Subject: Camera quadcopter drone for our travel range

We sell outdoor and travel gear, and our customers ask for a camera quadcopter drone that flies straight out of a rucksack. We want one under our own name and expect to sell 100,000 a year.

What it has to do:
- Hover for 0.43 hours (26 minutes) on one charge, with its camera. Take-off mass no more than 1.55 kg.
- The battery comes out by hand in the field and travels in an aircraft cabin, so it must stay under 100 Wh.
- The camera looks anywhere from level to straight down, and the horizon stays level and the picture steady while the craft leans up to 30 degrees in any direction. The camera unit comes off without tools. On the ground it clears a flat surface by at least 20 mm.
- With propellers and camera off, it fits the main pocket of our rucksack: 420 x 340 x 65 mm. The camera has its own pouch.
- It talks to our existing handset at 5.8 GHz and sends live pictures from 2 km in open country. It finds its position by satellite.
- Lights that show from below at dusk.

It flies in dry weather from 0 to 40 °C, and lands on paths and short grass. Nobody will treat it gently.

We need to buy it for 240 US dollars, with battery and camera but without the handset. That is tight, so please spend money only where the flying or the picture needs it.

The maker is a plastics moulder with its own electronics assembly. Its largest press closes with 250 tonnes, and it has no paint line for plastics. Other parts can be bought in.

**Design reasoning**

**What 26 minutes asks for**

I plan on 1.39 kg, which is 13.6 N. Cells take 0.40 kg of it, rotor motors 0.22 kg, and the camera unit about 0.15 kg.

Flight time depends on rotor area. Four 222 mm propellers sweep 0.155 m². The ideal hover power is 13.6 N x 6.0 m/s = 82 W. With a rotor efficiency of 0.65 and a drive efficiency of 0.8 that becomes 157 W, and electronics add about 13 W: 170 W in all.

Other load cases:
- One rotor at full power: 0.15 N m x 995 rad/s = 149 W; at an efficiency of 0.6 that gives at most about 9 N of thrust.
- A landing at twice the weight: 14 N on each of two legs.

**Main choices**

| Choice | Option | Result |
|---|---|---|
| Propeller | 152 mm | 243 W, 17 minutes from the same pack with the landing charge kept; fails |
| | 250 mm | 153 W, but the same tip gap makes the craft 334 mm long for a 340 mm pocket |
| | **222 mm** | 170 W, 45 mm between front and rear tips |
| Airframe | Carbon plates and tubes | Light, but carbon screens the aerials inside, and it costs hand work |
| | Folding arms | Four more hinges and flexing motor leads, to save room that the pocket doesn't ask for |
| | **Two moulded shells with fixed arms** | 381 x 306 mm over the motor pods; fits |
| Landing gear | Fixed legs | 166 mm high when packed; fails |
| | **Two folding loops** | 57 mm with the camera off |
| Battery way | Hatch on top | The roof already opens at the front for the boards; this would open it between the rear arms too |
| | **Slides in from the rear** | Rear roof opens only at a notch for the release button |

The price settles the airframe: no arm hinges, no lay-up, and motors of a common size.

**Shells and arms**

Each arm is a closed box, 19.5 mm high and 25.5 mm or more wide at the body, with 2 mm walls. Full thrust gives 9 N x 152 mm = 1.4 N m there; over a section modulus of about 720 mm³ that is 2 MPa. Moist PA6-GF30 breaks at some 100 MPa, so strength is no issue in flight, and the material is chosen for stiffness: nylon with 30 % glass, which also lets radio through.

The lower shell covers about 320 cm². At 50 MPa in the cavity it needs some 165 tonnes, so body and arms can be one moulding. Eighteen screws from below close the shells, two of them beside each pod.

**Rotors**

The motors are 2212 outrunners of 800 rpm per volt, driving directly. Hover takes about 0.05 N m at some 6,600 rpm (estimate); the motor gives 0.1 N m continuously and 0.15 N m at peak. At the top speed of 9,500 rpm the four lift 13.6 N x (9500/6600)² = 28 N, twice the weight, still to be tested.

Two propellers turn each way, so that their torques cancel. Each is moulded round its own nut. Clockwise rotors have left-hand threads, so running tightens them and the wrong propeller won't screw on.

**Battery**

0.43 h x 170 W = 73 Wh. Four cells of 5.1 Ah at 3.8 V hold 77.5 Wh. A 99 Wh pack would add about 110 g of cells and more cost, and sit at the edge of the cabin limit.

The 4.4 Wh left over give a minute and a half of hover; with a cold or aged pack the craft could fall before it is down. So the flight controller lands it by itself when 10 % of the charge is left, 7.8 Wh or 2.7 minutes of hover, and sooner if a cell sinks to 3.3 V. That leaves 69.7 Wh / 170 W = 0.41 h, a good minute short of the 26. Before release it needs larger cells, sized to stay within 100 Wh and 1.55 kg, and a case and body deepened to take them within the pocket's 65 mm.

Peak current is 4 x 15 A for the rotors plus 2 A. The cells give 5.1 Ah x 15 = 76 A, and the plug carries 70 A on four blades a pole. Return blades lie on both sides of the plus blades, so that their fields cancel near the compass.

The release button is a lever hinged at its rear. A press anywhere on it draws the barb 1.4 mm, out of a catch 1 mm deep.

**Keeping the picture still**

Three hollow-shaft motors turn the camera in yaw, roll and pitch. One motor type serves all three, for price. Looking straight down with the tail 30° low needs 120° of pitch; the range is 125° down and 40° up. Roll has 40° each way.

Each motor gives 0.02 N m. The camera's parts are balanced on their axes, with a brass disc opposite the pitch motor, so the motors work mainly against inertia and friction.

The unit hangs on four hollow silicone dampers of about 0.66 N/mm (estimate). With 0.15 kg on them that gives √(2640/0.15)/2π = 21 Hz, a fifth of the rotors' 110 Hz.

Its plate has four hooks that pass up through the body's floor and slide 3 mm rearward over it, and a sprung tongue locks it. The front pair of hooks stands wider, so it fits one way only. Six leaf contacts make the connection.

**Legs**

The ball's underside hangs 117 mm below the shells' seam, so the legs are long. Each foot stands 32 mm outboard of its hinge. Standing takes 6.8 N x 32 mm = 0.22 N m per leg, a landing at twice the weight 0.44 N m. Two cam hinges hold 0.7 N m. Folded through 82°, the skids lie under the propellers.

**Materials and processes**

| Pieces | Material | Process and what it asks |
|---|---|---|
| Shells, legs, propellers | PA6-GF30 | Injection moulding; draft, even walls |
| Covers, tray, camera shells | PC-ABS, black throughout | Injection moulding; no paint |
| Battery case | PC-ABS V0 | Injection moulding, ultrasonic weld; ridges that melt |
| Lamp domes | Smoked PC | Injection moulding |
| Feet | TPE | Injection moulding |
| Dampers, sensor cradle | Silicone | Rubber moulding; stripped off the core |
| Yaw housing and arm | Aluminium A380 | Die casting, drilled and painted by the caster |
| Roll yoke, camera frame | Aluminium 5052 | Stamping; 1.6 mm bends |
| Heat sinks | Aluminium 6063 | Extruded, sawn |
| Weights | Brass | Sawn bar |
| Propeller nuts | Aluminium 6061 | Headed, knurled, tapped |
| Lens bezel | Aluminium 6061 | Turned, anodised |
| Circuit boards | FR4 | Etched and reflowed |

Bought in: motors, hinges, cells, connectors, camera and radio modules, aerials, bearings and screws.

**Wires, compass and aerials**

Supply leads of 18 AWG run inside the arms to one speed controller each, through ferrite rings at the arm roots. A flat cable in a groove under the battery feeds the belly board, which carries the radio, the flow camera and the ultrasonic sensors. The radio's aerials are taped inside the belly's rear wall.

The compass sits in the nose, nearly 50 mm ahead of the battery. The inertial sensor floats in a soft cradle on a brass weight. The camera's wires pass through the 7 mm bores of the gimbal motors, so none hangs outside.

**Assembly and service**

1. Motors, lamps, speed controllers and belly board go into the lower shell, then the legs.
2. The main board follows, then the tray with receiver and inertial sensor.
3. The battery slides in, then upper shell, top cover and nose panel close it.
4. Camera unit and propellers go on by hand.

Leads to the speed controllers are soldered, to save plugs. A new motor therefore means opening the shells and using an iron.

**Check against the brief**

| Target | Verdict |
|---|---|
| 0.43 h hover | Missed: 0.41 h, as 10 % of the charge is kept for landing; it needs larger cells, and the hover power is still to be tested |
| 1.55 kg | Met as drawn: 1.39 kg; the larger cells and stronger hinges must still be added in |
| Battery under 100 Wh, out by hand | Met: 77.5 Wh |
| Camera level to straight down at 30° lean | Met on range; at full forward lean the front propellers can show in a level picture, and at full sideways lean a skid in one taken straight down; steadiness to be tested |
| Camera off without tools | Met: a finger on the tongue's tab frees it, and the hooks slide out over 3 mm |
| 20 mm ground clearance | Met: 25 mm with the dampers' sag |
| 420 x 340 x 65 mm | Met as drawn: 381 x 306 x 57 mm, legs folded; the deeper body can grow under 8 mm downward, and nearly 9 mm upward before its release button stands above the motor studs |
| 5.8 GHz handset | Radio is 5.8 GHz; link to be tested |
| 2 km picture, satellite position | To be tested |
| Lights from below | One under each motor; brightness to be tested |
| 0 to 40 °C, dry | To be tested |
| Rough handling | Not shown: drops on a pod, a leg and the camera unit must be worked out and tried |
| Landing on paths and short grass | Missed when it drifts: 0.76 N m on a leg that holds 0.7 N m; the leg detents are the limit. Straight landings to be tested |
| 250 tonne press, no painted plastics | Met: about 165 tonnes |
| 240 dollars | Not costed: parts, moulds and assembly must be priced at 100,000 a year before release; fixed arms, moulded shells, common motors and soldered leads serve it |

Weak spots, which all stay open but the third, as the brief asks for dry weather only:
- A straight landing beyond about three times the weight can overcome the leg detents, and the camera then touches down. So can a landing that drifts sideways: at a friction of 0.6 it adds 6.8 N x 0.6 x 133 mm = 0.54 N m to the 0.22 N m of standing, against 0.7 N m. If larger cells bring the craft to 1.55 kg, a drifting landing at twice the weight asks 2 x 0.76 N m x 1.55/1.39 = 1.7 N m a leg. So each hinge must hold 1 N m instead of 0.35 before release, with a bigger knuckle and pocket and its screw worked out again; the friction is a guess, so drifting landings must still be tried on paths and grass. The model doesn't yet have the stronger hinges or the changes named under Battery: it still has the 5.1 Ah cells, the case and body that fit them, and the 0.35 N m hinges.
- With the nose 30° low and the camera level, the front propellers' discs come within some 27° of the lens axis, so a wide lens sees them in fast forward flight. A skid comes about as near when the craft leans 30° to one side and the camera looks straight down. Will you take that at full lean, or rather a narrower lens that shows less of the landscape?
- Motor windings are open to the air and the gimbal has running gaps instead of seals, so it isn't for rain.
- The compass shares the nose with the main board and needs a check at full current. If the heading shifts, it must move further from the board's supply planes.

design.py (build123d, millimetres) builds the pieces and their assembly, and ends with product, the parts list, where each made piece names the folder of its shop programs. Its other words: bodies: what moves as one, the first standing still; joins: how the copies of a body hold; joints: a tree, each at 0 in the pose drawn; after: joints that move first; holds_by: the pair that keeps a setting, or hand, or load; lifted: off the floor for this move; stops: copies that meet at the end of a range; springs: their two ends; order: each copy with the way it comes from, and how far; show: about six seconds of the product at work; comes_out: pulls right out; yearly: how many are made in a year; spec: the ratings, loads, sizes and flows of such a product; drives: what moves each axis; tools: tool points with their payload; balances: it walks, flies, swims or balances; harnesses: wires and cables with their ends, holds and runs, cut to length. Part 1 of 3:

FILE: design.py
import functools
import math

from build123d import *


# ---------------------------------------------------------------- airframe (z = 0 at the seam of the shells)
SEAM_Z = 142.5
WALL = 2
MID_WALL = 1.05
DRAFT = 2
GAP = 0.15  # between covers
LIP_HIGH, LIP_LAND = 1.2, 0.5
HULL_HALF, HULL_TOP, HULL_BOTTOM = 44, 13.5, -22
HULL_TOP_R, HULL_BOTTOM_R = 13.5, 17
HULL_FRONT, HULL_REAR = -71, 80  # the straight part
NOSE_LONG, TAIL_LONG, END_R = 26, 22, 12.5
NOSE_DROP = 1
NOSE_SEAM, CHIN_LEAN = -89.5, 18
COVER_HALF, COVER_REAR, COVER_FRONT = 29, 3, -76
TONGUE_X, TONGUE_WIDE, TONGUE_LONG = 14, 10, 3
COVER_SLIDE = TONGUE_LONG + 0.3
LEDGE_Y, LEDGE_WIDE, LEDGE_LONG = -30, 1.8, 40  # half laps that carry the top cover
BELLY_Z = -33.5
BELLY_ROWS = [(-17, 30, 70, 80, 8), (BELLY_Z, 33, 61, 53, 5.5)]  # z, middle, width, length, corner
VENT_Y, VENT_PITCH, VENT_LONG, VENT_WIDE = 2.5, 19, 13, 2
FLOW_AT = (0, 19)
SONAR_Y, SONAR_X, SONAR_D, SONAR_HIGH = 43, 14, 10, 7
SONAR_PANEL, SONAR_RING = (45, 13), 1.2

MOTOR_X, MOTOR_Y = 171, 133.6
ARM_ANGLE = 33.6
CORNERS = [(-1, -1), (1, -1), (1, 1), (-1, 1)]
# Along an arm, x = 0 at its motor and the body lies toward -x.
ARM_TOP, POD_BOTTOM, POD_D = 7.5, -12, 39
ARM_NECK, ARM_ROOT, ARM_LONG = 22, 25.5, 135
ARM_TOP_R, ARM_BOTTOM_R, ROOT_BLEND = 4, 6, 3
STRIP_AT, STRIP_LONG, STRIP_WIDE, STRIP_THICK = -100.5, 53, 6, 0.5
RECESS_WIDE, RECESS_DEEP = 4.5, 0.8
ARM_SCREWS = [(-136, 0), (-79, 0)]
POD_SCREWS = [(-21, -7.4), (-21, 7.4)]  # they close the arm to a box at the motor
POD_FLOAT = 0.2  # further play a side round these screws, as the two shells shrink differently
ARM_RIBS, RIB = [(-62, 0), (-40, 0)], 1.3
FERRITE_AT, FERRITE_Z, FERRITE_SIZE = (-147, 4.2), -3.2, (7, 12, 7)  # bore, outside, length
POD_HOLE_D = 30.4
MOTOR_SEAT = -6
MOTOR_HOLES = [(8, 45), (9.5, 135), (8, 225), (9.5, 315)]  # the 16 x 19 M3 motor foot
LAMP_ROOF = MOTOR_SEAT - WALL
LAMP_ROOM_D, DOME_FLANGE_D, DOME_WALL = 25.8, 28, 1.2
DOME_D, DOME_HIGH, DOME_BLEND = 17, 6.3, 2
DOME_SCREWS = [(0, 10), (0, -10)]
LAMP_SCREW = (10, 0)
LAMP_SLOT_AT, LAMP_SLOT = -12.5, (8, 4.4)  # the way for the lamp's leads
BOSS_D, PILOT_D, CLEAR_D = 4.5, 1.6, 2.3  # for 2 mm forming screws
WELL_D, WELL_BOSS_D = 4.4, 7
SMALL_BOSS_D, SMALL_PILOT_D, SMALL_CLEAR_D, SMALL_WELL_D = 3.6, 1.25, 1.8, 3.5  # for 1.6 mm screws
TAIL_SCREWS = [(-37, 74), (37, 74)]
NOSE_SCREWS = [(-33, -79), (33, -79)]
NOSE_LUG = 2

# ---------------------------------------------------------------- boards and tray
MAIN_Y, MAIN_Z, MAIN_SIZE = -60, -14, (72, 40, 1.6)
MAIN_NOTCH = (8, 7)
MAIN_HOLES = [(-25, 16), (25, 16), (-24, -8), (24, -8)]
MAIN_OUTLETS = [(-31, -2), (31, -2), (33.5, 11), (-33.5, 11)]  # to the arms
GPS_SOCKET_X, IMU_SOCKET_X, FLAT_CABLE_X, CABLE_GROOVE = -10, 15, 17.5, (9, 0.6)
ESC_AT, ESC_Z, ESC_SIZE = -107.5, -6.1, (44, 17, 1)
ESC_HOLES = [(-19, -5.3), (19, -5.3)]
ESC_INLET, ESC_OUTLET, ESC_LAMP, PHASE_PITCH = (-14.5, 2), (9, 0), (19, 6.7), 4.5
LAMP_AT, LAMP_SIZE = 2, (20.6, 4.8, 0.8)
BELLY_BOARD_Y, BELLY_BOARD_Z, BELLY_BOARD_SIZE = 32, -24.5, (51, 44, 1)
BELLY_HOLES = [(-22.5, 1), (22.5, 1), (0, 18.5)]
RADIO_AT, RADIO_SIZE = (-15, 19.5), (14, 16, 2)
RADIO_SINK = (*RADIO_SIZE[:2], 4.5)
AERIALS, AERIAL_SIZE, AERIAL_SOCKET_Y = [(-11, 0), (11, 0)], (18, 7, 0.3), 36
TRAY_WALL, TRAY_LOW, TRAY_HIGH, TRAY_FRONT, TRAY_REAR = 1.4, -9, 8, -37, 68
TRAY_SCREWS = [(x * 35.5, y * 35) for x, y in CORNERS]
DECK_Z, DECK_FRONT = 0, -75
GPS_Y, GPS_Z, GPS_SIZE = -57.5, 5.5, (32, 35, 1)
GPS_HOLES = [(13, -14.5), (-13, 14.5)]
COMPASS_Y, COMPASS_TONGUE = -27, 8  # on a tongue of the receiver's board in the nose, far from the battery's current
PATCH_SIZE = (25, 25, 4)
SHIELD_SIZE, SHIELD_CORNER = (30, 23, 0.3), 2
IMU_AT, IMU_SIZE, IMU_PADS_Y = (24.2, -57), (10, 18, 1), -7
IMU_WEIGHT, IMU_WEIGHT_Y = (10, 13, 3), 1.5
IMU_LEVEL = 5  # above the deck
CRADLE_WALL, CRADLE_LIP, CRADLE_SQUEEZE = 1.2, 0.8, 0.3
CRADLE_LEG, CRADLE_FEET = (2, 1.6), [(x * 4, y * 14.7) for x, y in CORNERS]
CRADLE_POST, CRADLE_NECK, CRADLE_BARB = 2.8, 2.1, 2
BAROMETER_AT, BAFFLE_SIZE, BAFFLE_CORNER, HOOD_HIGH = (0, 5.4), (8, 6, 3), 1.5, 2.2
PLUG_SIZE, BLADE_PITCH, BLADE_SIZE, BLADE_HOLE_D = (33, 8, 7), 2.5, (0.8, 6.5, 4), 1.3
HORN_PITCH, HORN_D, HORN_LONG, PLUG_GAP = 28.4, 2.8, 8, 0.3
BLADE_NETS = ["PACK_SCL", *["GND"] * 2, *["VBAT"] * 4, *["GND"] * 2, "PACK_SDA"]  # the return lies to both sides, so that the fields cancel
GIMBAL_NETS = ["+12V", "GND", "GIMBAL_TX", "GIMBAL_RX", "VID_P", "VID_N"]
GIMBAL_FEED = GIMBAL_NETS[:2] + GIMBAL_NETS  # two pins and wires for each pole
GPS_NETS = ["+3V3", "GND", "GPS_TX", "GPS_RX", "SCL", "SDA"]
IMU_NETS = ["+3V3", "GND", "SCL", "SDA"]
FFC_NETS = ["VBELLY", "VBELLY", "GND", "VID_P", "VID_N", "GND", "RADIO_TX", "RADIO_RX", "GND", "FLOW_SCL", "FLOW_SDA", "GND"]
KEY_NETS = ["+3V3", "B0", "SCL", "SDA"]
LAMP_NETS = ["LAMP_FEED", "LAMP"]
SERVO_NETS = ["+12V", "GND", "BUS"]
CAMERA_NETS = SERVO_NETS + ["VID_P", "VID_N"]

# ---------------------------------------------------------------- battery
PACK_HALF, PACK_LOW, PACK_HIGH, PACK_FRONT = 31, -19.5, 11, -36.5
PACK_WALL, PACK_PLAY = 1.2, 0.4
RAIL_X, GUIDE_PLAY, GUIDE_ROWS = 26.7, 0.2, (-28, 56)  # rails under and over the pack, and ribs at its sides
LID_TONGUES = [(PACK_HALF - 1.5 * PACK_WALL, PACK_FRONT + 4.8), (HULL_HALF - 1.5 * PACK_WALL - 0.2, HULL_REAR + 2.3)]
RIDGE_WIDE, RIDGE_HIGH = 0.5, 0.35  # the energy directors of the ultrasonic welds
CELL_SIZE, CELL_FRONT = (58.5, 116, 5.8), -24  # the stack has a tenth of its height to swell under the latch well
FOAM_SIZE, FOAM_CORNER = (40, 58, 7), 3  # squeezed to 4.9
CELL_TAB_X, CELL_TAB_WIDE, CELL_TAB_THICK, CELL_TAB_LONG = 22, 7.5, 0.3, 5.8
TAB_SLOT = (8.6, 1)  # the tabs stand through plated slots and are soldered from the front
CELL_LEVELS = [PACK_LOW + PACK_WALL + k * CELL_SIZE[2] for k in range(4)]
TAB_LEVELS = [z + (CELL_SIZE[2] + TAB_SLOT[1] - CELL_TAB_THICK) / 2 for z in CELL_LEVELS]  # of the slots; each tab lies on its slot's floor
BMS_Y, BMS_Z, BMS_SIZE = -27, -4.3, (56, 27, 1.6)
SOCKET_SIZE = (PLUG_SIZE[0], BMS_Y - BMS_SIZE[2] - PACK_FRONT, 8)
BLADE_LEVEL = MAIN_Z + MAIN_SIZE[2] + PLUG_SIZE[2] / 2
SOCKET_LOW = BLADE_LEVEL - SOCKET_SIZE[2] / 2
KEY_SIZE, KEY_FLANGE = (18, 5), 0.9  # the power key in the tail, lit by the charge lamps
KEY_BOARD_Y, KEY_BOARD_SIZE, KEY_RIB_X = 96.7, (32, 11, 1), 14
KEY_Z, TAIL_INSIDE = -KEY_SIZE[1] / 2, HULL_REAR + TAIL_LONG - PACK_WALL - 0.05
TAB_WIDE, TAB_FRONT, TAB_CORNER = 22, 50, 5
BUTTON_Y, BUTTON_SIZE, BUTTON_TOP = 66, (16.5, 20), 14.8
LATCH_TRAVEL, LATCH_THICK = 1.5, 1.1
LATCH_FLOOR = PACK_HIGH - LATCH_THICK - LATCH_TRAVEL
BARB_Y, BARB_WIDE, BARB_LONG, BARB_TOP = 47, 14, 3, 12.5
PIVOT_Y, PIVOT_D, PIVOT_HALF, PIVOT_PLAY = 78.6, 1.6, 10, 0.1  # the button is a lever, so that a press anywhere on it draws the barb
PIVOT_Z = PACK_HIGH - PIVOT_D / 2 - PIVOT_PLAY
LATCH_SWING = round(math.degrees(LATCH_TRAVEL / (PIVOT_Y - BARB_Y + BARB_LONG)), 2)
SPRING_D, SPRING_WIRE = 7, 0.5

# ---------------------------------------------------------------- rotor (z = 0 at the motor's foot)
BELL_D, BELL_LOW, BELL_RIM, SPOKE_RIM, PROP_SEAT = 28, 4.6, 18.1, 19.7, 22.7
SPOKES, SEAT_D = 5, 11
STATOR_D, STATOR_LOW, STATOR_HIGH = 22, 5.1, 17.1
FOOT_HIGH, SHAFT_D, BEARING_D, BEARING_WIDE = 3.5, 4, 9, 4  # 684 bearings
BEARING_LEVELS = (1.6, 13.5)
STUD_D, STUD_LONG = 6, 7  # M6
HUB_D, HUB_HIGH, HUB_BORE = 13.4, 8.8, 9
HUB_LOW = 0.3  # the moulded-in cap seats on the bell, and the hub and its gates stay clear of it
CAP_D, CAP_HIGH, CAP_SHANK, CAP_THREAD, CAP_DRILLED = 12, 5.6, HUB_HIGH, 8.5, 10.2
BLADE_Z = 4.8
# radius, leading edge y and z, trailing edge y and z, thickness
BLADE_ROWS = [(5, 3.2, 1.9, -3.2, -1.6, 2.6), (14, 8.4, 2.7, -10.4, -3.2, 2.4), (24, 10.8, 2.8, -14, -3.2, 2.2), (36, 10.7, 2.7, -14.3, -2.9, 2),
              (52, 9.3, 2.5, -13, -2.6, 1.8), (70, 7.6, 2.4, -11.2, -2.1, 1.6), (88, 5.8, 2.2, -8.7, -1.6, 1.4), (100, 4.5, 2, -6.4, -1.1, 1.2),
              (107, 3, 1.6, -4, -0.5, 1.1), (111, 0.8, 0.9, -1.4, 0.3, 0.9)]
BLADE_EDGE = 0.6
BLADE_ANGLES = [131, 55, 135, 54]
BELL_ANGLES = [-55, -85, -130, -75]

# ---------------------------------------------------------------- leg (origin on its hinge)
HINGE_X, HINGE_Z = 40.5, 133
FOOT_LONG, FOOT_WIDE, FOOT_THICK, FOOT_Y = 16, 4.5, 2, 72.5
SKID_Z = FOOT_THICK - HINGE_Z
LEG_OUTER = [(35.6, SKID_Z), (28.9, -67), (4.6, 1.5)]
LEG_INNER = [(28.6, SKID_Z), (17.3, -67), (-4.6, -1.5)]
LEG_SIDE = [(87.5, SKID_Z), (48.5, -67), (17.5, 1.5)]
STRUT_THICK, LEG_DRAFT, LEG_BLEND, SKID_HOLE_PITCH = 4.5, 0.6, 0.7, 163
KNUCKLE_D, KNUCKLE_HALF = 10.4, 19.5
BARREL_D, BARREL_LONG, BARREL_FLAT = 7, 15, 2.8
LUG_LONG, LUG_LOW, HINGE_SCREW_Y, HINGE_BOSS_TOP = 7.8, -2, 25.5, 4
LUG_OFFSET, HINGE_SCREW_D = 2, 2.5  # inboard of the axis
TOE_LOW, TOE_THICK = -8.5, 2.6  # the lug's toe bears on the pocket's wall and takes the leg's moment off the screw
LEG_FOLD = 82  # the folded skid stays under the propellers
POCKET_X, POCKET_HALF, POCKET_ROOF, POCKET_DRAFT = 34.7, 28.4, -2.2, 1

# ---------------------------------------------------------------- gimbal (origin in the middle of the ball)
BALL_Y, BALL_Z, BALL_R, BALL_HALF = -59.5, 52.5, 27, 16
SKIN = 1.2
RUN_GAP = 0.6
YAW_Y, YAW_D = 8, 32.6
CUP_LOW, CUP_HIGH = 29.5, 38.2
CAST_WALL, CAST_BLEND = 1.5, 0.8
SERVO_D, SERVO_HIGH, SERVO_BORE, SERVO_PCD, SERVO_PLATE = 22, 9, 7, 17, 2.6  # the bore passes a JST SH 5 plug
SPIGOT_D, SPIGOT_HIGH, SPIGOT_SEAT = 11.4, 0.8, 11.5  # a pilot on each face of a gimbal motor
CABLE_WAY = 6  # across the rotor's pilot and the roll collar
YAW_ROTOR_Z = 35.1
YAW_WEB = YAW_ROTOR_Z + SERVO_HIGH
DAMPER_PITCH, DAMPER_Z, DAMPER_D, DAMPER_HALF = 36.6, 59.5, 9.2, 3.7
DAMPER_NECK, DAMPER_FLANGE, DAMPER_LIP = 5.4, 6.8, 0.9
DAMPER_WALL = 0.8
CATCH_SLACK, CATCH_RING = 1.2, (2, 6.5, 0.25)  # push-on ring: shaft, outside, thickness
EAR_D, EAR_THICK = 9.4, 2.2
BOX_WIDE, BOX_R, BOX_TOP = 35, 10, 62.2
BOX_LOW = DAMPER_Z - DAMPER_HALF
BOX_SCREWS = [(-12.6, 0), (12.6, 0)]
GIMBAL_BOARD_Z, GIMBAL_BOARD_SIZE, GIMBAL_WINDOW = 56.4, (31, 31, 1), (12, 6)
PLATE_SIZE, SEATS = (31, 32), [(x * (12.5 if y > 0 else 6), y * 14.5) for x, y in CORNERS]
# The quick release: where each toe leaves its post; the front pair stands wider, so that it goes on one way only
HOOKS = [(x * (9.3 if y > 0 else 11.5), y * 10) for x, y in CORNERS]
HOOK_WIDE, HOOK_POST, HOOK_SLIDE, HOOK_PLAY = 5, 2.6, 3, 0.2
LOCK_WIDE, LOCK_THICK, LOCK_END = 7, 1.6, 36  # its sprung tongue
LOCK_Y, LOCK_LONG, LOCK_DEEP = 31.2, 2.4, 1.2  # the tongue's barb
LOCK_TAB = (11, 2, 9)  # for the finger
CONTACT_Y, CONTACT_PITCH, CONTACT_HIGH, HEADER_SIZE = -6.5, 2, 10, (13, 6, 9.3)  # wiping leaf contacts
CONTACT_BOARD_SIZE = (13.2, 18, 1)
MOUNT_HOLE_D = 11
MOUNT_TOP = SEAM_Z + HULL_BOTTOM - BALL_Z
SHEET, BEND_R = 1.6, 1.6
YOKE_BACK, YOKE_SIDE, YOKE_CORNER, YOKE_HIGH = 27.6, 19.4, 8, 12  # inner faces
YOKE_PAD_D = 22
ROLL_D, COLLAR_FRONT, COLLAR_REAR, COLLAR_FLOOR, ROLL_REAR = 31, 24.8, 33.7, 2, 43.3
ROLL_ROTOR_Y = YOKE_BACK + SHEET + COLLAR_FLOOR
ROLL_WEB = ROLL_ROTOR_Y + SERVO_HIGH
NECK_WIDE, NECK_KNEE, NECK_LEAN = 13, 19, 38
CHEEK_R, CHEEK_CAP_D, CHEEK_OUT, BAND_HIGH = 25.8, 21, 27, 16
CHEEK_RIM_R, CHEEK_BEVEL = 17.7, 1.3
CHEEK_SCREW_Y = 14
FACE_WIDE, FACE_HIGH, FACE_THICK = 26, 38, 1
BEZEL_D, BEZEL_BORE, BEZEL_FRONT, BEZEL_LONG = 17.6, 11, -25.6, 3
WINDOW_D, WINDOW_THICK = 16, 0.8
LENS_D, LENS_HEAD, LENS_LONG, LENS_BASE = 12, (14, 4.5), 18.5, 13.5  # M12 x 0.5 lens in its holder
IMAGE_Y, IMAGE_SIZE, IMAGE_R = -1.8, (27, 46, 1), 24.8
IMAGE_HOLES = [(10.5, 17.5), (-10.5, -17.5)]
PROCESSOR_AT, PROCESSOR_SIZE, CAMERA_SINK = (3.5, 0), (9, 9, 1), (13, 30, 13)
CARD_SLOT, CARD_Z = (13, 5.2), -16.3  # for a microSD card and a finger nail, under the ball
BALL_VENT, BALL_VENT_Z, BALL_VENT_PITCH, BALL_VENTS = (9, 1.4), 15, 3, 5
BALL_SCREWS, BALL_DOWEL = [(-11.9, 18), (11.9, -18)], 1  # the front bosses enter the rear ones
FRAME_BACK, FRAME_SCREWS = 14, [(-6, 0), (2, 0)]
FRAME_PEGS, FRAME_PEG_D = [(-2, -3.3), (-2, 3.3)], 1.8
IDLER_BORE, IDLER_D, IDLER_WIDE = 3, 7, 3  # 683 bearing
IDLER_SPACER = (3.05, 4, 5)  # bore, outside, length
IDLER_X = IDLER_SPACER[2] - YOKE_SIDE
BALANCE_D, BALANCE_THICK = 18, 3.2  # brass, opposite the pitch motor
IDLER_FLOAT = 0.5  # each way in its seat; the pitch motor locates the camera
# A lug meets a rib some degrees past each end of a gimbal axis, so that a hand can't wind up the wires
STOP_R, STOP_DEEP, STOP_WIDE, STOP_REACH, STOP_RIB = 11.6, 1.9, 5, 3, 1.8
YAW_STOPS, ROLL_STOPS, PITCH_STOPS = (-155, -25), (-150, -30), (43, 243)  # where the ribs stand

CUT = Mode.SUBTRACT


def tan(degrees):
    return math.tan(math.radians(degrees))


def polar(radius, degrees):
    return radius * math.cos(math.radians(degrees)), radius * math.sin(math.radians(degrees))


ARMS = [Pos(x * MOTOR_X, y * MOTOR_Y) * Rot(0, 0, y * (90 - x * (90 - ARM_ANGLE))) for x, y in CORNERS]
MOTOR_SCREWS = [polar(*hole) for hole in MOTOR_HOLES]
SERVO_SCREWS = [polar(SERVO_PCD / 2, angle) for angle in (45, 135, 235, 305)]  # uneven, so that the angle sensor's zero fits one way only
FORWARD = Plane.XZ  # its z points to the nose, its y up
REARWARD = Plane((0, 0, 0), (-1, 0, 0), (0, 1, 0))
SIDEWAYS = Plane.YZ


# ---------------------------------------------------------------- features
class Turned(BasePartObject):
    """A body turned about z from (radius, z) corners; a third number rounds its corner."""

    def __init__(self, *corners, mode=Mode.ADD):
        outline = Face(Wire.make_polygon([(r, 0, z) for r, z, *_ in corners]))
        for r, z, blend in (corner for corner in corners if any(corner[2:])):
            outline = outline.fillet_2d(blend, outline.vertices().sort_by_distance((r, 0, z))[:1])
        super().__init__(Solid.revolve(outline, 360, Axis.Z), mode=mode)


class Peg(Turned):
    """A boss or a core pin: d across at the level `root`, and drafted toward the level `tip`."""

    def __init__(self, d, root, tip, draft=0.0, corner=0.0, mode=Mode.ADD):
        super().__init__((0, root), (d / 2, root), (d / 2 - abs(tip - root) * tan(draft), tip, corner), (0, tip), mode=mode)


class Pad(BasePartObject):
    """A rib, block or pocket: wide by long at the level `root`, and drafted toward the level `tip`."""

    def __init__(self, wide, long, root, tip, draft=0.0, corner=0.0, mode=Mode.ADD):
        with BuildPart() as pad:
            with BuildSketch(Plane((0, 0, root), (1, 0, 0), (0, 0, tip - root))):
                RectangleRounded(wide, long, corner) if corner else Rectangle(wide, long)
            extrude(amount=abs(tip - root), taper=draft)
        super().__init__(pad.part, mode=mode)


def on_arms(*spots):
    return [arm * Pos(*spot) for arm in ARMS for spot in spots]


def around(radius, angles):
    return [Rot(0, 0, angle) * Pos(radius, 0) for angle in angles]


def shifted(spots, x=0.0, y=0.0):
    return [(u + x, v + y) for u, v in spots]


# ---------------------------------------------------------------- skin of the airframe
def hull_section(y, inset, drop=0.0):
    half, top, low = HULL_HALF - inset, HULL_TOP - inset, HULL_BOTTOM + inset
    right = [(half + low * tan(DRAFT), low), (half, 0), (half - top * tan(DRAFT), top)]
    with BuildSketch(Plane((0, y, -drop), (1, 0, 0), (0, -1, 0))) as section:
        Polygon(*right, *[(-x, z) for x, z in right[::-1]], align=None)
        fillet(section.vertices().group_by(Axis.Y)[-1], HULL_TOP_R - inset)
        fillet(section.vertices().group_by(Axis.Y)[0], HULL_BOTTOM_R - inset)
    return section.sketch


@functools.cache
def hull_end(way, inset):
    """The pillow that closes the hull at the tail (way 1) or the nose (way -1)."""
    start, long, drop = (HULL_REAR, TAIL_LONG, 0) if way > 0 else (HULL_FRONT, NOSE_LONG, NOSE_DROP)
    turns = [polar(1, angle) for angle in range(0, 91, 15)]
    with BuildPart() as end:
        loft([hull_section(start + way * (long - inset) * s, END_R - (END_R - inset) * c, drop * s * s) for c, s in turns])
    return end.part


@functools.cache
def hull(inset):
    with BuildPart() as body:
        extrude(hull_section(HULL_FRONT, inset), HULL_REAR - HULL_FRONT + 5, dir=(0, 1, 0))
        add(hull_end(-1, inset))
    return body.part


def arm_plan(inset):
    with BuildSketch() as plan:
        Polygon((0, ARM_NECK / 2), (-ARM_LONG, ARM_ROOT / 2), (-ARM_LONG - 42, ARM_ROOT / 2 + 8), (-ARM_LONG - 42, -ARM_ROOT / 2 - 0.5), (0, -ARM_NECK / 2), align=None)
        Circle(POD_D / 2)
        fillet(plan.vertices().filter_by(lambda v: -POD_D / 2 < v.X < -1), 16)
        fillet(plan.vertices().filter_by(lambda v: abs(v.X + ARM_LONG) < 0.1), 100)
        if inset:
            offset(amount=-inset)
    return plan.sketch.face()


def arm_half(side, inset):
    """An arm with its pod, above (side 1) or below (side -1) the seam."""
    with BuildPart() as arm:
        if side > 0:
            extrude(arm_plan(inset), ARM_TOP - inset, taper=DRAFT)
        else:
            extrude(-arm_plan(inset), -POD_BOTTOM - inset, taper=DRAFT)
        crown = arm.faces().sort_by(Axis.Z)[-1 if side > 0 else 0]
        fillet(crown.edges().sort_by(Axis.X)[1:], (ARM_TOP_R if side > 0 else ARM_BOTTOM_R) - inset)
    return arm.part


def belly(inset):
    with BuildPart() as bulge:
        for z, middle, wide, long, corner in BELLY_ROWS:
            with BuildSketch(Plane.XY.offset(z)), Locations((0, middle + 0.1 * inset)):
                RectangleRounded(wide - 2.1 * inset, long - 2.6 * inset, corner - inset)
        loft()
        if inset:
            split(bisect_by=Plane.XY.offset(BELLY_Z + inset))
        fillet(bulge.faces().sort_by(Axis.Z)[0].edges(), 3.5 - inset)
    return bulge.part


@functools.cache
def skin(side, inset=0.0):
    """Hull and arms on one side of the seam as a solid, `inset` under the outer surface."""
    arm = ARMS[1] * arm_half(side, inset)
    pair = [arm, arm.mirror(Plane.XZ)]
    with BuildPart() as body:
        add(hull(inset))
        split(bisect_by=Plane.XY, keep=Keep.TOP if side > 0 else Keep.BOTTOM)
        add(pair + [one.mirror(Plane.YZ) for one in pair])
        fillet(body.edges(Select.NEW).filter_by(lambda e: abs(e.center().Z) > 0.01), ROOT_BLEND + inset)
        if side < 0:
            add(belly(inset))
    return body.part


def seam_band(*insets):
    """The section at the seam that lies deeper than the first inset, and no deeper than the second."""
    with BuildSketch() as band:
        for inset, mode in zip(insets, (Mode.ADD, CUT)):
            add(skin(1, inset).faces().filter_by(Plane.XY).sort_by(Axis.Z)[0], mode=mode)
        with Locations((0, HULL_FRONT - 19), (0, HULL_REAR + 18)):
            Rectangle(2 * HULL_HALF + 2, 40, mode=CUT)
    return band.sketch


def beyond_nose(gap=0.0, reach=HULL_HALF + 1):
    """What lies before the seam of the nose panel, which leans forward to the chin."""
    y = NOSE_SEAM - gap
    with BuildPart() as beyond:
        with BuildSketch(SIDEWAYS):
            Polygon((y, 0), (y + reach * tan(0.6), reach), (y - reach, reach), (y - reach, -reach), (y - reach * tan(CHIN_LEAN), -reach), align=None)
        extrude(amount=reach, both=True)
    return beyond.part


def mouths():
    """What lies beyond the two open ends of the shells, whose faces are drafted from the seam."""
    y = HULL_REAR - GAP
    lean = y - 30 * tan(0.6)
    with BuildPart() as beyond:
        with BuildSketch(SIDEWAYS):
            Polygon((y, 0), (lean, -30), (y + 12, -30), (y + 12, 30), (lean, 30), align=None)
        extrude(amount=HULL_HALF + 1, both=True)
        add(beyond_nose())
    return beyond.part


def lip():
    """It leans in to find its rebate, and stops short of the pods, where the shells' lengths differ most."""
    with BuildPart() as edge:
        loft([seam_band(MID_WALL), Pos(0, 0, LIP_HIGH) * seam_band(WALL - LIP_LAND)], ruled=True)
        extrude(seam_band(WALL), LIP_HIGH, dir=(0, 0, 1), mode=CUT)
        with Locations(*ARMS):
            Pad(WELL_BOSS_D + 2 - 2 * POD_SCREWS[0][0], POD_D, -1, WALL, mode=CUT)
    return edge.part


def tab_plan(grow):
    half, rear = TAB_WIDE / 2 + grow, HULL_REAR - grow
    with BuildSketch() as plan:
        right = [(half, TAB_FRONT - grow), (half, rear), (half + TAB_CORNER, rear), (half + TAB_CORNER, rear + 1)]
        Polygon(*right, *[(-x, y) for x, y in right[::-1]], align=None)
        fillet(plan.vertices().group_by(Axis.Y)[1].filter_by(lambda v: abs(v.X) < half + 1), TAB_CORNER - 0.5 - grow)
        fillet(plan.vertices().group_by(Axis.Y)[0], TAB_CORNER + grow)
    return plan.sketch


def cover_plan(grow):
    with BuildSketch() as plan:
        right = [(HULL_HALF + 2, NOSE_SEAM - 5), (HULL_HALF + 2, COVER_FRONT + grow), (COVER_HALF + grow, COVER_FRONT + grow), (COVER_HALF + grow, COVER_REAR + grow)]
        Polygon(*right, *[(-x, y) for x, y in right[::-1]], align=None)
        fillet(plan.vertices().group_by(Axis.Y)[1].filter_by(lambda v: abs(v.X) < HULL_HALF), 13 - grow)
        fillet(plan.vertices().group_by(Axis.Y)[-1], 10 + grow)
    return plan.sketch


@functools.cache
def roof():
    """The wall above the seam, with the rebate for the lip; upper shell and top cover are cut from it."""
    with BuildPart() as wall:
        add(skin(1))
        add(skin(1, WALL), mode=CUT)
        extrude(seam_band(MID_WALL - 0.1), LIP_HIGH + 0.2, dir=(0, 0, 1), mode=CUT)
        add(mouths(), mode=CUT)
    return wall.part


def roof_posts(spots):
    """Drafted screw bosses that hang from the roof down to the seam."""
    with BuildPart() as group:
        with Locations(*spots):
            Peg(BOSS_D, 0, HULL_TOP, -0.7)
        add(skin(1, MID_WALL), mode=Mode.INTERSECT)
    return group.part


SHELL_SCREWS = on_arms(*ARM_SCREWS, *POD_SCREWS) + [Pos(*spot) for spot in TAIL_SCREWS]
FERRITES = [arm * Pos(FERRITE_AT[0], -x * FERRITE_AT[1]) for arm, (x, _) in zip(ARMS, CORNERS)]
SCREW_WELLS = [(SHELL_SCREWS, 0), (NOSE_SCREWS, -NOSE_LUG)]  # places, top
STRIP_PLACES = on_arms((STRIP_AT, 0))
BOARD_POSTS = [(on_arms(*shifted(ESC_HOLES, ESC_AT)), ESC_Z, 4.5), (shifted(MAIN_HOLES, y=MAIN_Y), MAIN_Z, 6),
               (shifted(BELLY_HOLES, y=BELLY_BOARD_Y), BELLY_BOARD_Z, 6.5), (TRAY_SCREWS, TRAY_LOW, 6.5)]  # places, top, depth of the pilot
MOUNT_Y = BALL_Y + YAW_Y
SONARS = [(-SONAR_X, SONAR_Y), (SONAR_X, SONAR_Y)]
HINGE_SCREWS = [(x * (HINGE_X - LUG_OFFSET), y * HINGE_SCREW_Y) for x, y in CORNERS]


# ---------------------------------------------------------------- airframe pieces
def ledges(grow=0.0, slide=0.0):
    with BuildPart() as laps:
        with Locations((0, LEDGE_Y)), GridLocations(2 * COVER_HALF - LEDGE_WIDE + 0.5, 0, 2, 1):
            Pad(LEDGE_WIDE + 0.5 + 2 * grow, LEDGE_LONG + 2 * (grow + slide), HULL_TOP - WALL, HULL_TOP - WALL / 2)
    return laps.part


def make_upper_shell():
    ceiling = HULL_TOP - WALL
    with BuildPart() as ribs:
        with Locations(*on_arms(*ARM_RIBS, ARM_SCREWS[1])):
            Pad(RIB, ARM_ROOT, ARM_TOP, 3, 1)
        add(skin(1, MID_WALL), mode=Mode.INTERSECT)
    with BuildPart() as shell:
        add([roof(), ribs.part])
        extrude(cover_plan(GAP), HULL_TOP + 1, mode=CUT)
        add([ledges(), roof_posts(SHELL_SCREWS)])
        for spots, deep in ((on_arms(*ARM_SCREWS, *POD_SCREWS), 5.7), (TAIL_SCREWS, 9)):
            with Locations(*spots):
                Peg(PILOT_D, 0, deep, mode=CUT)
        with Locations(*ARMS):
            Peg(POD_HOLE_D + 0.2, ARM_TOP + 0.5, 2, 2, mode=CUT)
        with BuildSketch(Plane.XY.offset(ARM_TOP - RECESS_DEEP)), Locations(*STRIP_PLACES):
            SlotOverall(STRIP_LONG, RECESS_WIDE)
        extrude(amount=WALL, mode=CUT)
        extrude(tab_plan(0.25), HULL_TOP + 1, mode=CUT)
        with Locations((0, (COVER_REAR + HULL_REAR) / 2)), GridLocations(2 * RAIL_X, 0, 2, 1):
            Pad(RIB + 0.6, HULL_REAR - COVER_REAR - 8, ceiling, PACK_HIGH + GUIDE_PLAY, 45)
        with Locations((0, BARB_Y - BARB_LONG / 2)):
            Pad(BARB_WIDE + 1.4, BARB_LONG + 0.6, ceiling - 1, BARB_TOP + 0.05, mode=CUT)  # the latch's catch
        with Locations((-TONGUE_X, COVER_REAR), (TONGUE_X, COVER_REAR)):
            Pad(TONGUE_WIDE + 0.4, 2 * TONGUE_LONG + 0.4, ceiling - 1, ceiling + WALL / 2, mode=CUT)
    return shell.part


def make_top_cover():
    ceiling = HULL_TOP - WALL
    with BuildPart() as cover:
        add(roof())
        extrude(cover_plan(-GAP), HULL_TOP + 1, mode=Mode.INTERSECT)
        with Locations((-TONGUE_X, COVER_REAR), (TONGUE_X, COVER_REAR)):
            Pad(TONGUE_WIDE, 2 * TONGUE_LONG, ceiling, ceiling + WALL / 2)
        add(ledges(0.2, COVER_SLIDE), mode=CUT)
        add(roof_posts(NOSE_SCREWS))
        with Locations(*NOSE_SCREWS):
            Peg(PILOT_D, 0, 8, mode=CUT)
    return cover.part


def leg_pockets(grow):
    with BuildPart() as pockets:
        with Locations((-POCKET_X - 10, 0), (POCKET_X + 10, 0)):
            Pad(20 + 2 * grow, 2 * (POCKET_HALF + grow) + 0.6, HULL_BOTTOM - 1, POCKET_ROOF + grow, POCKET_DRAFT, 1.5 + grow)
    return pockets.part


def cable_groove(grow):
    """The flat cable lies sunk under the pack"""
    with BuildPart() as groove, Locations((FLAT_CABLE_X, PACK_FRONT / 2 - 4, HULL_BOTTOM + WALL)):
        Pad(CABLE_GROOVE[0] + 2 * grow, 8 - PACK_FRONT + 2 * grow, 0, -CABLE_GROOVE[1] - grow, 45)
    return groove.part


def lower_fittings():
    """Motor seats, ribs, battery rails, saddles for the ferrites, posts and the walls of the leg pockets, trimmed to the middle of the wall."""
    with BuildPart() as rails:  # they carry the pack over its whole way
        with Locations((0, (PACK_FRONT + HULL_REAR) / 2)), GridLocations(2 * RAIL_X, 0, 2, 1):
            Pad(RIB - 0.1, HULL_REAR - PACK_FRONT - 2, PACK_LOW, BELLY_Z, -0.6)
        split(bisect_by=Plane((0, HULL_REAR - 4, PACK_LOW), z_dir=(0, tan(10), 1)), keep=Keep.BOTTOM)
    with BuildPart() as inside:
        with Locations(*ARMS):
            Peg(LAMP_ROOM_D + 2 * WALL, POD_BOTTOM, MOTOR_SEAT, 2)
        with Locations(*on_arms(*ARM_RIBS)):
            Pad(RIB, ARM_ROOT, POD_BOTTOM, MOTOR_SEAT, 1)
        add(rails.part)
        with Locations(*FERRITES):
            with GridLocations(FERRITE_SIZE[2] - 2, 0, 2, 1):
                Pad(RIB, 10, FERRITE_Z - 4.2, HULL_BOTTOM, -0.7)
            with Locations((0, 0, FERRITE_Z)), Locations(SIDEWAYS):
                Peg(FERRITE_SIZE[1] + 0.06, -FERRITE_SIZE[2] / 2, FERRITE_SIZE[2] / 2, mode=CUT)
        with Locations(*on_arms(*DOME_SCREWS, LAMP_SCREW)):
            Peg(SMALL_BOSS_D, MOTOR_SEAT, MOTOR_SEAT + 2.5, 1)
        for d, groups in ((WELL_BOSS_D, SCREW_WELLS), (BOSS_D - 0.3, BOARD_POSTS)):
            for spots, top, *_ in groups:
                with Locations(*spots):
                    Peg(d, top, BELLY_Z, -0.7)
        add(leg_pockets(1.6))
        add(skin(-1, MID_WALL), mode=Mode.INTERSECT)
    return inside.part


def lower_openings():
    """All that is taken out of the lower shell."""
    with BuildPart() as openings:
        add(leg_pockets(0))
        with Locations(*HINGE_SCREWS):
            Peg(0.8 * HINGE_SCREW_D, POCKET_ROOF, HINGE_BOSS_TOP)
        for spots, top in SCREW_WELLS:
            with Locations(*spots):
                Peg(WELL_D - 0.2, top - WALL, HULL_BOTTOM - 1, -0.7)
                Peg(CLEAR_D, top - WALL, top)
        with Locations(*on_arms(*POD_SCREWS)):
            Peg(WELL_D - 0.2 + 2 * POD_FLOAT, -WALL, POD_BOTTOM - 1, -0.7)
            Peg(CLEAR_D + 2 * POD_FLOAT, -WALL, 0)
        for spots, top, deep in BOARD_POSTS:
            with Locations(*spots):
                Peg(PILOT_D, top, top - deep)
        # pods
        with Locations(*on_arms(*DOME_SCREWS, LAMP_SCREW)):
            Peg(SMALL_PILOT_D, LAMP_ROOF, MOTOR_SEAT + 2.5)
        with Locations(*ARMS):
            Peg(LAMP_ROOM_D, POD_BOTTOM - 1, LAMP_ROOF, 2)
            Peg(DOME_FLANGE_D + 2 * GAP, POD_BOTTOM - 1, POD_BOTTOM + DOME_WALL)
            Peg(8, LAMP_ROOF, MOTOR_SEAT)
        with Locations(*on_arms(*MOTOR_SCREWS)):
            Peg(3.3, LAMP_ROOF, MOTOR_SEAT)
        with Locations(*on_arms((LAMP_SLOT_AT, 0))):
            Pad(*LAMP_SLOT, MOTOR_SEAT + 1, POD_BOTTOM + WALL + 0.2, 2, 1)
        with BuildSketch(Plane.XY.offset(POD_BOTTOM + RECESS_DEEP)), Locations(*STRIP_PLACES):
            SlotOverall(STRIP_LONG, STRIP_WIDE)
        extrude(amount=-WALL)
        # belly and gimbal seat
        with BuildSketch(Plane.XY.offset(BELLY_Z - 1)):
            with Locations((0, VENT_Y)), GridLocations(VENT_PITCH, 0, 3, 1):
                SlotOverall(VENT_LONG, VENT_WIDE)
            with Locations(*SONARS):
                Circle(SONAR_D / 2 - 0.7)
            with Locations(FLOW_AT):
                Circle(2.9)
            with Locations(*shifted(HOOKS, y=MOUNT_Y - (HOOK_POST + HOOK_SLIDE) / 2)):
                RectangleRounded(HOOK_WIDE + 2 * HOOK_PLAY, HOOK_POST + HOOK_SLIDE + 2 * HOOK_PLAY, 0.4)
            with Locations((0, MOUNT_Y + CONTACT_Y)):
                RectangleRounded(HEADER_SIZE[0] + 0.6, HEADER_SIZE[1] + 0.4, 0.5)
            with Locations((0, MOUNT_Y + LOCK_Y)):
                Rectangle(LOCK_WIDE + 1, LOCK_LONG + 2 * HOOK_PLAY)
        extrude(amount=PACK_LOW - BELLY_Z + 1)
        add(cable_groove(0))
        with Locations(*SONARS):
            Peg(SONAR_D + 0.8, BELLY_BOARD_Z - SONAR_HIGH - 0.25, BELLY_BOARD_Z)
        with BuildSketch(Plane.XY.offset(BELLY_Z)):
            with Locations((0, SONAR_Y)):
                SlotOverall(*(side + 2 * SONAR_RING for side in SONAR_PANEL))
                SlotOverall(*SONAR_PANEL, mode=CUT)
            with Locations(FLOW_AT):
                Circle(5)
        extrude(amount=RECESS_DEEP)
    return openings.part


def make_lower_shell():
    with BuildPart() as shell:
        add(skin(-1))
        add(skin(-1, WALL), mode=CUT)
        add(lip())
        add(mouths(), mode=CUT)
        add(lower_fittings())
        with Locations(*HINGE_SCREWS):
            Peg(2 * HINGE_SCREW_D + 0.3, POCKET_ROOF, HINGE_BOSS_TOP, 1)
        add(lower_openings(), mode=CUT)
    return shell.part


def make_nose_panel():
    rim = NOSE_SEAM - GAP
    mouth = (hull_end(-1, WALL + GAP) & beyond_nose(GAP)).bounding_box()
    with BuildPart() as lugs:
        with Locations(REARWARD):
            with Locations(*[(x, -NOSE_LUG / 2) for x, _ in NOSE_SCREWS]):
                Pad(6, NOSE_LUG + 0.38, rim - 8, NOSE_SCREWS[0][1] + 3, 0.6)
            for z, y in ((mouth.max.Z - 0.6, rim), (mouth.min.Z + 0.7, rim + mouth.min.Z * tan(CHIN_LEAN))):
                with Locations((0, z)):
                    Pad(44, 1.2, y - 2.2, y + 2, 1)  # skirts that enter the shells
        add(hull_end(-1, MID_WALL), mode=Mode.INTERSECT)
    with BuildPart() as panel:
        add(hull_end(-1, 0))
        add(hull_end(-1, WALL + 0.6), mode=CUT)
        add(beyond_nose(GAP), mode=Mode.INTERSECT)
        add(lugs.part)
        with Locations(*NOSE_SCREWS):
            Peg(CLEAR_D, -NOSE_LUG - 1, 1, mode=CUT)
    return panel.part


def make_arm_strip():
    with BuildPart() as strip:
        with BuildSketch():
            SlotOverall(STRIP_LONG - 2 * GAP, STRIP_WIDE - 2 * GAP)
        extrude(amount=STRIP_THICK)
    return strip.part


DOME_R = (DOME_D ** 2 / 4 + DOME_HIGH ** 2) / (2 * DOME_HIGH)


def make_lamp_dome():
    """z = 0 at the flange's outer face."""
    roof_z = LAMP_ROOF - POD_BOTTOM
    with BuildPart() as dome:
        with Locations((0, 0, DOME_R - DOME_HIGH)):
            Sphere(DOME_R)
        split(bisect_by=Plane.XY, keep=Keep.BOTTOM)
        Peg(DOME_FLANGE_D, DOME_WALL, 0, 2)
        fillet(dome.faces().filter_by(Plane.XY).sort_by(Axis.Z)[0].inner_wires()[0].edges(), DOME_BLEND)
        with Locations((0, 0, DOME_R - DOME_HIGH)):
            Sphere(DOME_R - DOME_WALL, mode=CUT)
        with Locations(*DOME_SCREWS):
            Peg(5.3, DOME_WALL, roof_z, 2)
            Peg(SMALL_WELL_D - 0.1, -2, roof_z - WALL, 1, mode=CUT)
            Peg(SMALL_CLEAR_D, 0, roof_z, mode=CUT)
    return dome.part


def make_tray():
    """Guides the battery, keeps the leads out of its way and carries the navigation boards"""
    side = PACK_HALF + PACK_PLAY + TRAY_WALL / 2
    deck_top = DECK_Z + TRAY_WALL
    with BuildPart() as tray:
        with Locations(*[(x, (TRAY_FRONT + TRAY_REAR) / 2 - 2) for x in (-side, side)]):
            for level in (TRAY_LOW, TRAY_HIGH):
                Pad(TRAY_WALL, TRAY_REAR - TRAY_FRONT + 4, DECK_Z, level, 0.7)
        with Locations((0, TRAY_FRONT - TRAY_WALL / 2)):
            Pad(2 * side, TRAY_WALL, DECK_Z, TRAY_HIGH, 0.7)
        with Locations((0, (TRAY_FRONT + DECK_FRONT) / 2 - 0.25)):
            Pad(2 * side + TRAY_WALL - 0.4, TRAY_FRONT - DECK_FRONT - 0.5, DECK_Z, deck_top, 1, 1)
        for x, y in TRAY_SCREWS:
            with Locations((x - math.copysign(0.6, x), y)):
                Pad(6, 6, TRAY_LOW, TRAY_LOW + TRAY_WALL, corner=0.5)
            with Locations((x, y)):
                Peg(CLEAR_D, TRAY_LOW, DECK_Z, mode=CUT)
        with Locations(*shifted(GPS_HOLES, y=GPS_Y)):
            Peg(BOSS_D, deck_top, GPS_Z, 1)
            Peg(PILOT_D, DECK_Z, GPS_Z, mode=CUT)
        with Locations(*[(x, y) for x in (-side, side) for y in GUIDE_ROWS]):
            for level in (TRAY_LOW, TRAY_HIGH):
                Peg(TRAY_WALL + 2 * (PACK_PLAY - GUIDE_PLAY), DECK_Z, level, 0.7)
        with Locations(*shifted(CRADLE_FEET, *IMU_AT)):
            Peg(CRADLE_NECK, DECK_Z, deck_top, mode=CUT)
    return tray.part


CRADLE_LEG_Z = IMU_LEVEL - 1  # level with the centre of the sprung mass


def make_cradle():
    """Closes round the inertial board and its weight, and springs them on four legs that are buttoned into the tray"""
    wide, long, thick = IMU_SIZE
    low, top = IMU_LEVEL - IMU_WEIGHT[2], IMU_LEVEL + thick
    leg_low, leg_top = CRADLE_LEG_Z - CRADLE_LEG[1] / 2, CRADLE_LEG_Z + CRADLE_LEG[1] / 2
    with BuildPart() as cradle:
        Pad(wide + 2 * CRADLE_WALL, long + 2 * CRADLE_WALL, low - CRADLE_LIP, top + CRADLE_LIP, corner=1)
        with GridLocations(2 * CRADLE_FEET[2][0], 0, 2, 1):
            Pad(CRADLE_LEG[0], 2 * CRADLE_FEET[2][1], leg_low, leg_top)
        with Locations(*CRADLE_FEET):
            Peg(CRADLE_POST, 0, leg_top)
            Peg(CRADLE_NECK, 0, -TRAY_WALL)
            Peg(CRADLE_POST, -TRAY_WALL, -TRAY_WALL - CRADLE_BARB, 20)
        with Locations(BAROMETER_AT):  # a vented hood holds bare open-cell foam over the barometer
            Pad(*(side + 2 * CRADLE_LIP for side in BAFFLE_SIZE[:2]), top, top + HOOD_HIGH + CRADLE_LIP, corner=BAFFLE_CORNER + CRADLE_LIP)
            Pad(*BAFFLE_SIZE[:2], top, top + HOOD_HIGH, corner=BAFFLE_CORNER, mode=CUT)
            Peg(2, top, top + 2 * HOOD_HIGH, mode=CUT)
        Pad(wide - CRADLE_SQUEEZE, long - CRADLE_SQUEEZE, low, top, corner=1, mode=CUT)
        Pad(wide - 2 * CRADLE_LIP, long - CRADLE_SQUEEZE, low, 0, corner=1, mode=CUT)
        window = (long - CRADLE_SQUEEZE) / 2 + BAROMETER_AT[1] - BAFFLE_SIZE[1] / 2 - CRADLE_WALL
        with Locations((0, (window - long + CRADLE_SQUEEZE) / 2)):
            Pad(wide - 2 * CRADLE_LIP, window, top, top + CRADLE_LIP, corner=1, mode=CUT)
    return cradle.part


def make_inertial_weight():
    return block(IMU_WEIGHT, 0)


def make_shield():
    with BuildPart() as shield:
        Pad(*SHIELD_SIZE[:2], 0, SHIELD_SIZE[2], corner=SHIELD_CORNER)
    return shield.part


def sink_outline(size):
    """Five fins on a base, as (x, z) corners."""
    (wide, _, high), fins, fin, base = size, 5, 1, 1.2
    corners = [(-wide / 2, 0), (wide / 2, 0)]
    for k in range(fins):
        x = wide / 2 - k * (wide - fin) / (fins - 1)
        corners += [(x, base)] * (k > 0) + [(x, high), (x - fin, high)] + [(x - fin, base)] * (k < fins - 1)
    return corners


def finned(size):
    with BuildPart() as sink:
        with BuildSketch(FORWARD):
            Polygon(*sink_outline(size), align=None)
        extrude(amount=size[1] / 2, both=True)
    return sink.part


def make_heat_sink():
    return finned(RADIO_SINK)


def make_camera_sink():
    return finned(CAMERA_SINK)


# ---------------------------------------------------------------- legs
FOOT_X = (LEG_OUTER[0][0] + LEG_INNER[0][0]) / 2
DOVETAIL = [(-5, 0), (5, 0), (5.8, 1.5), (-5.8, 1.5)]
FOOT_SQUEEZE = 1.04
FOOT_BEAD = (1.2, 14, 2, 1)  # a bead in the dovetail's roof, over which the foot snaps: width, length, root, tip


def leg_bow():
    """The leg as seen from the front, drawn out along its hinge."""
    with BuildPart() as bow:
        with BuildSketch(FORWARD):
            with BuildLine():
                ThreePointArc(*LEG_OUTER)
                Line(LEG_OUTER[2], LEG_INNER[2])
                ThreePointArc(*LEG_INNER)
                Polyline(LEG_INNER[0], (LEG_INNER[0][0], SKID_Z - 5), (LEG_OUTER[0][0], SKID_Z - 5), LEG_OUTER[0])
            make_face()
        extrude(amount=100, both=True)
    return bow.part


def barrel_section(d):
    with BuildSketch(FORWARD) as keyed:
        Circle(d / 2)
        Rectangle(2 * BARREL_FLAT + d - BARREL_D, d, mode=Mode.INTERSECT)
    return keyed.sketch

def make_leg():
    outside = Plane((LEG_OUTER[0][0] + 0.5, 0, 0), (0, -1, 0), (-1, 0, 0))
    with BuildSketch() as loop:
        with BuildLine():
            ThreePointArc(*LEG_SIDE)
            Line((0, SKID_Z), LEG_SIDE[0])
            Line((0, LEG_SIDE[2][1]), LEG_SIDE[2])
            mirror(about=Plane.YZ)
        make_face()
    reach = 44
    with BuildSketch(outside) as rim:
        add(loop.sketch)
        fillet(rim.vertices().group_by(Axis.Y)[0], 2.5)
    with BuildSketch(outside.offset(reach)) as window:
        offset(loop.sketch, -STRUT_THICK + reach * tan(LEG_DRAFT), mode=Mode.ADD)
        fillet(window.vertices(), 1.5)
    with BuildPart() as leg:
        extrude(rim.sketch.face(), reach, taper=LEG_DRAFT)
        extrude(-window.sketch.face(), reach, taper=LEG_DRAFT, mode=CUT)
        add(leg_bow(), mode=Mode.INTERSECT)
        rims = leg.faces().filter_by(GeomType.CYLINDER).sort_by(SortBy.AREA)[-2:].edges()
        fillet(rims.filter_by(lambda edge: edge.center().Z < -2), LEG_BLEND)
        with Locations(SIDEWAYS), Locations((0, SKID_Z + 3.4)), GridLocations(SKID_HOLE_PITCH, 0, 2, 1):
            Peg(2, LEG_INNER[0][0] - 1, LEG_OUTER[0][0] - 2.4, 1, mode=CUT)
        with Locations(FORWARD):
            Peg(KNUCKLE_D, -KNUCKLE_HALF, KNUCKLE_HALF)
            for way in (1, -1):
                Pad(2 * KNUCKLE_D, KNUCKLE_D + 4, way * KNUCKLE_HALF, way * POCKET_HALF, mode=CUT)
        extrude(barrel_section(BARREL_D), KNUCKLE_HALF, both=True, mode=CUT)
        with BuildSketch(SIDEWAYS), Locations((-FOOT_Y, SKID_Z), (FOOT_Y, SKID_Z)):
            Polygon(*DOVETAIL, align=None)
        extrude(amount=reach, mode=CUT)
        with Locations((FOOT_X, -FOOT_Y, SKID_Z), (FOOT_X, FOOT_Y, SKID_Z)):
            Pad(*FOOT_BEAD)
    return leg.part


def make_foot():
    """z = 0 under the skid."""
    with BuildPart() as foot:
        with BuildSketch(SIDEWAYS) as side:
            Rectangle(FOOT_LONG, FOOT_THICK, align=(Align.CENTER, Align.MAX))
            fillet(side.vertices().group_by(Axis.Y)[0], 1)
            Polygon(*[(FOOT_SQUEEZE * y, FOOT_SQUEEZE * z) for y, z in DOVETAIL], align=None)
        extrude(amount=FOOT_WIDE / 2, both=True)
        Pad(*FOOT_BEAD, mode=CUT)
    return foot.part


def make_hinge_barrel():
    """The turning half of a cam hinge; its flats carry the torque and the lug keeps it in; y = 0 at the knuckle's end."""
    with BuildPart() as barrel:
        extrude(barrel_section(BARREL_D + 0.08), BARREL_LONG)
        chamfer(barrel.faces().sort_by(Axis.Y)[0].edges(), 0.4)
        with Locations(FORWARD):
            Peg(3.05, 0, BARREL_LONG - 2, mode=CUT)
    return barrel.part


def make_hinge_lug(hand=1):
    def wall(z):
        return POCKET_X - HINGE_X + (z + HINGE_Z - SEAM_Z - HULL_BOTTOM + 1) * tan(POCKET_DRAFT)

    toe = [(wall(0), 0), (wall(TOE_LOW), TOE_LOW), (wall(TOE_LOW) + 1.6, TOE_LOW), (1, LUG_LOW), (1, 0)]
    with BuildPart() as lug:
        with Locations((-0.5 * hand, RUN_GAP + LUG_LONG / 2)):
            Pad(9, LUG_LONG, LUG_LOW, SEAM_Z + POCKET_ROOF - HINGE_Z, corner=1)
        with BuildSketch(FORWARD.offset(-RUN_GAP)):
            Polygon(*[(hand * x, z) for x, z in toe[::hand]], align=None)
        extrude(amount=-TOE_THICK)
        with Locations(FORWARD):
            Peg(3, -1, BARREL_LONG - 2)
        with Locations((-hand * LUG_OFFSET, HINGE_SCREW_Y - KNUCKLE_HALF)):
            Peg(HINGE_SCREW_D + 0.1, -10, 10, mode=CUT)
    return lug.part


# ---------------------------------------------------------------- battery
@functools.cache
def pack(side, inset=0.0):
    """The battery's case with the tail on one side of the seam, as a solid."""
    level = PACK_HIGH - inset if side > 0 else PACK_LOW + inset
    with BuildPart() as case:
        with Locations((0, (PACK_FRONT + inset + HULL_REAR + 4) / 2)):
            Pad(2 * (PACK_HALF - inset), HULL_REAR + 4 - PACK_FRONT - inset, 0, level, 1, 3.5 - inset)
        fillet(case.faces().sort_by(Axis.Z)[-1 if side > 0 else 0].edges(), 2.6 - inset)
    with BuildPart() as whole:
        add(hull_end(1, inset))
        split(bisect_by=Plane.XY, keep=Keep.TOP if side > 0 else Keep.BOTTOM)
        split(bisect_by=Plane((0, HULL_REAR + inset + 0.05, 0), z_dir=(0, 1, -side * tan(0.6))))
        split(bisect_by=Plane((0, HULL_REAR + TAIL_LONG - inset - 0.05, 0), z_dir=(0, -1, -side * tan(0.6))))
        add(case.part)
    return whole.part


def latch_well(grow):
    """The plan of the button's flange and tongue; round the tongue, which must not guide, the well is wider."""
    free = grow + 0.5 * (grow > 0)
    front, rear = BARB_Y - BARB_LONG - free, PIVOT_Y + free + 0.4 * (grow > 0)
    with BuildSketch() as well:
        with Locations((0, BUTTON_Y)):
            RectangleRounded(BUTTON_SIZE[0] + 2 + 2 * grow, BUTTON_SIZE[1] + 2 + 2 * grow, 4 + grow)
        with Locations((0, (front + rear) / 2)):
            RectangleRounded(BARB_WIDE + 2 * free, rear - front, 0.3 + free)
    return well.sketch


def ridge(outline):
    """An energy director on a closed line in plan; `outline` gives the face within that line, set in by its argument."""
    with BuildPart() as director:
        for way, mode in ((-1, Mode.ADD), (1, CUT)):
            loft([outline(way * RIDGE_WIDE / 2), Pos(0, 0, RIDGE_HIGH) * outline(way * RIDGE_WIDE / 10)], mode=mode)
    return director.part


def tub_rim(inset):
    return pack(-1, PACK_WALL / 2 + inset).faces().filter_by(Plane.XY).sort_by(Axis.Z)[-1]


def make_battery_tub():
    with BuildPart() as ribs:
        with Locations((0, KEY_BOARD_Y + 1.5)), GridLocations(2 * KEY_RIB_X, 0, 2, 1):
            Pad(PACK_WALL, 9, 0, HULL_BOTTOM, -0.6)
        with Locations((0, KEY_BOARD_Y + KEY_BOARD_SIZE[2] / 2)):
            Pad(KEY_BOARD_SIZE[0], KEY_BOARD_SIZE[2], KEY_Z - KEY_BOARD_SIZE[1] / 2, 1, -0.6, mode=CUT)
        with Locations((0, BMS_Y - BMS_SIZE[2] / 2)):  # slots that take the plug's force from the battery board
            with GridLocations(BMS_SIZE[0] + 2, 0, 2, 1):
                Pad(4, BMS_SIZE[2] + 2.4, -2, PACK_LOW, -0.6)
            Pad(BMS_SIZE[0] + 0.4, BMS_SIZE[2] + 0.2, BMS_Z - BMS_SIZE[1] / 2, 0, -0.6, mode=CUT)
        add(pack(-1, PACK_WALL / 2), mode=Mode.INTERSECT)
    with BuildPart() as tub:
        add(pack(-1))
        add(pack(-1, PACK_WALL), mode=CUT)
        add([ribs.part, ridge(tub_rim)])
        with Locations((0, TAIL_INSIDE)):
            Pad(KEY_SIZE[0], 4, RIDGE_HIGH, -KEY_SIZE[1], 1, mode=CUT)
        with Locations((0, PACK_FRONT)):
            Pad(SOCKET_SIZE[0] + 0.7, 6, RIDGE_HIGH, SOCKET_LOW, 1, mode=CUT)
    return tub.part


def pivot_groove(grow=0.0):
    wide = PIVOT_D + 2 * (PIVOT_PLAY + grow)
    with BuildPart() as groove:
        with BuildSketch(SIDEWAYS), Locations((PIVOT_Y, PIVOT_Z + wide)):
            SlotCenterToCenter(2 * wide, wide, rotation=90)
        extrude(amount=PIVOT_HALF + 0.2 + grow, both=True)
    return groove.part


def make_battery_lid():
    under = LATCH_FLOOR - LATCH_THICK
    with BuildPart() as well:
        extrude(Pos(0, 0, under) * latch_well(1.3), 2.8)
        fillet(well.faces().sort_by(Axis.Z)[0].edges(), 1.2)  # no edge faces the cells
        with Locations((0, PIVOT_Y - 1)):
            Pad(2 * (PIVOT_HALF + 1.3), PIVOT_D + 4.4, under + 2.8, PIVOT_Z - PIVOT_D / 2 - LATCH_THICK, corner=1)
    with BuildPart() as tongues:  # they locate the tub for welding
        with Locations(*[(way * x, y) for x, y in LID_TONGUES for way in (-1, 1)]):
            Pad(PACK_WALL, 2.2, 0, -1.5, 3)
            Pad(PACK_WALL + 0.4, 2.2, 0, HULL_TOP, -0.6)
        add(pack(1, PACK_WALL / 2) + pack(-1, PACK_WALL + 0.05), mode=Mode.INTERSECT)
    with BuildPart() as lid:
        add(pack(1))
        add(pack(1, PACK_WALL), mode=CUT)
        add([well.part, tongues.part])
        extrude(Pos(0, 0, LATCH_FLOOR) * latch_well(0.2), 4, mode=CUT)
        add(pivot_groove(), mode=CUT)
        with Locations((0, BUTTON_Y)):
            Peg(SPRING_D - 1.4, LATCH_FLOOR, LATCH_FLOOR + 0.8, 5)
        with Locations((0, PACK_FRONT + PACK_WALL / 2)):
            Pad(SOCKET_SIZE[0] + 0.4, PACK_WALL, 0, SOCKET_LOW + SOCKET_SIZE[2] + 0.1, 1)  # closes the tub's notch over the socket
    return lid.part
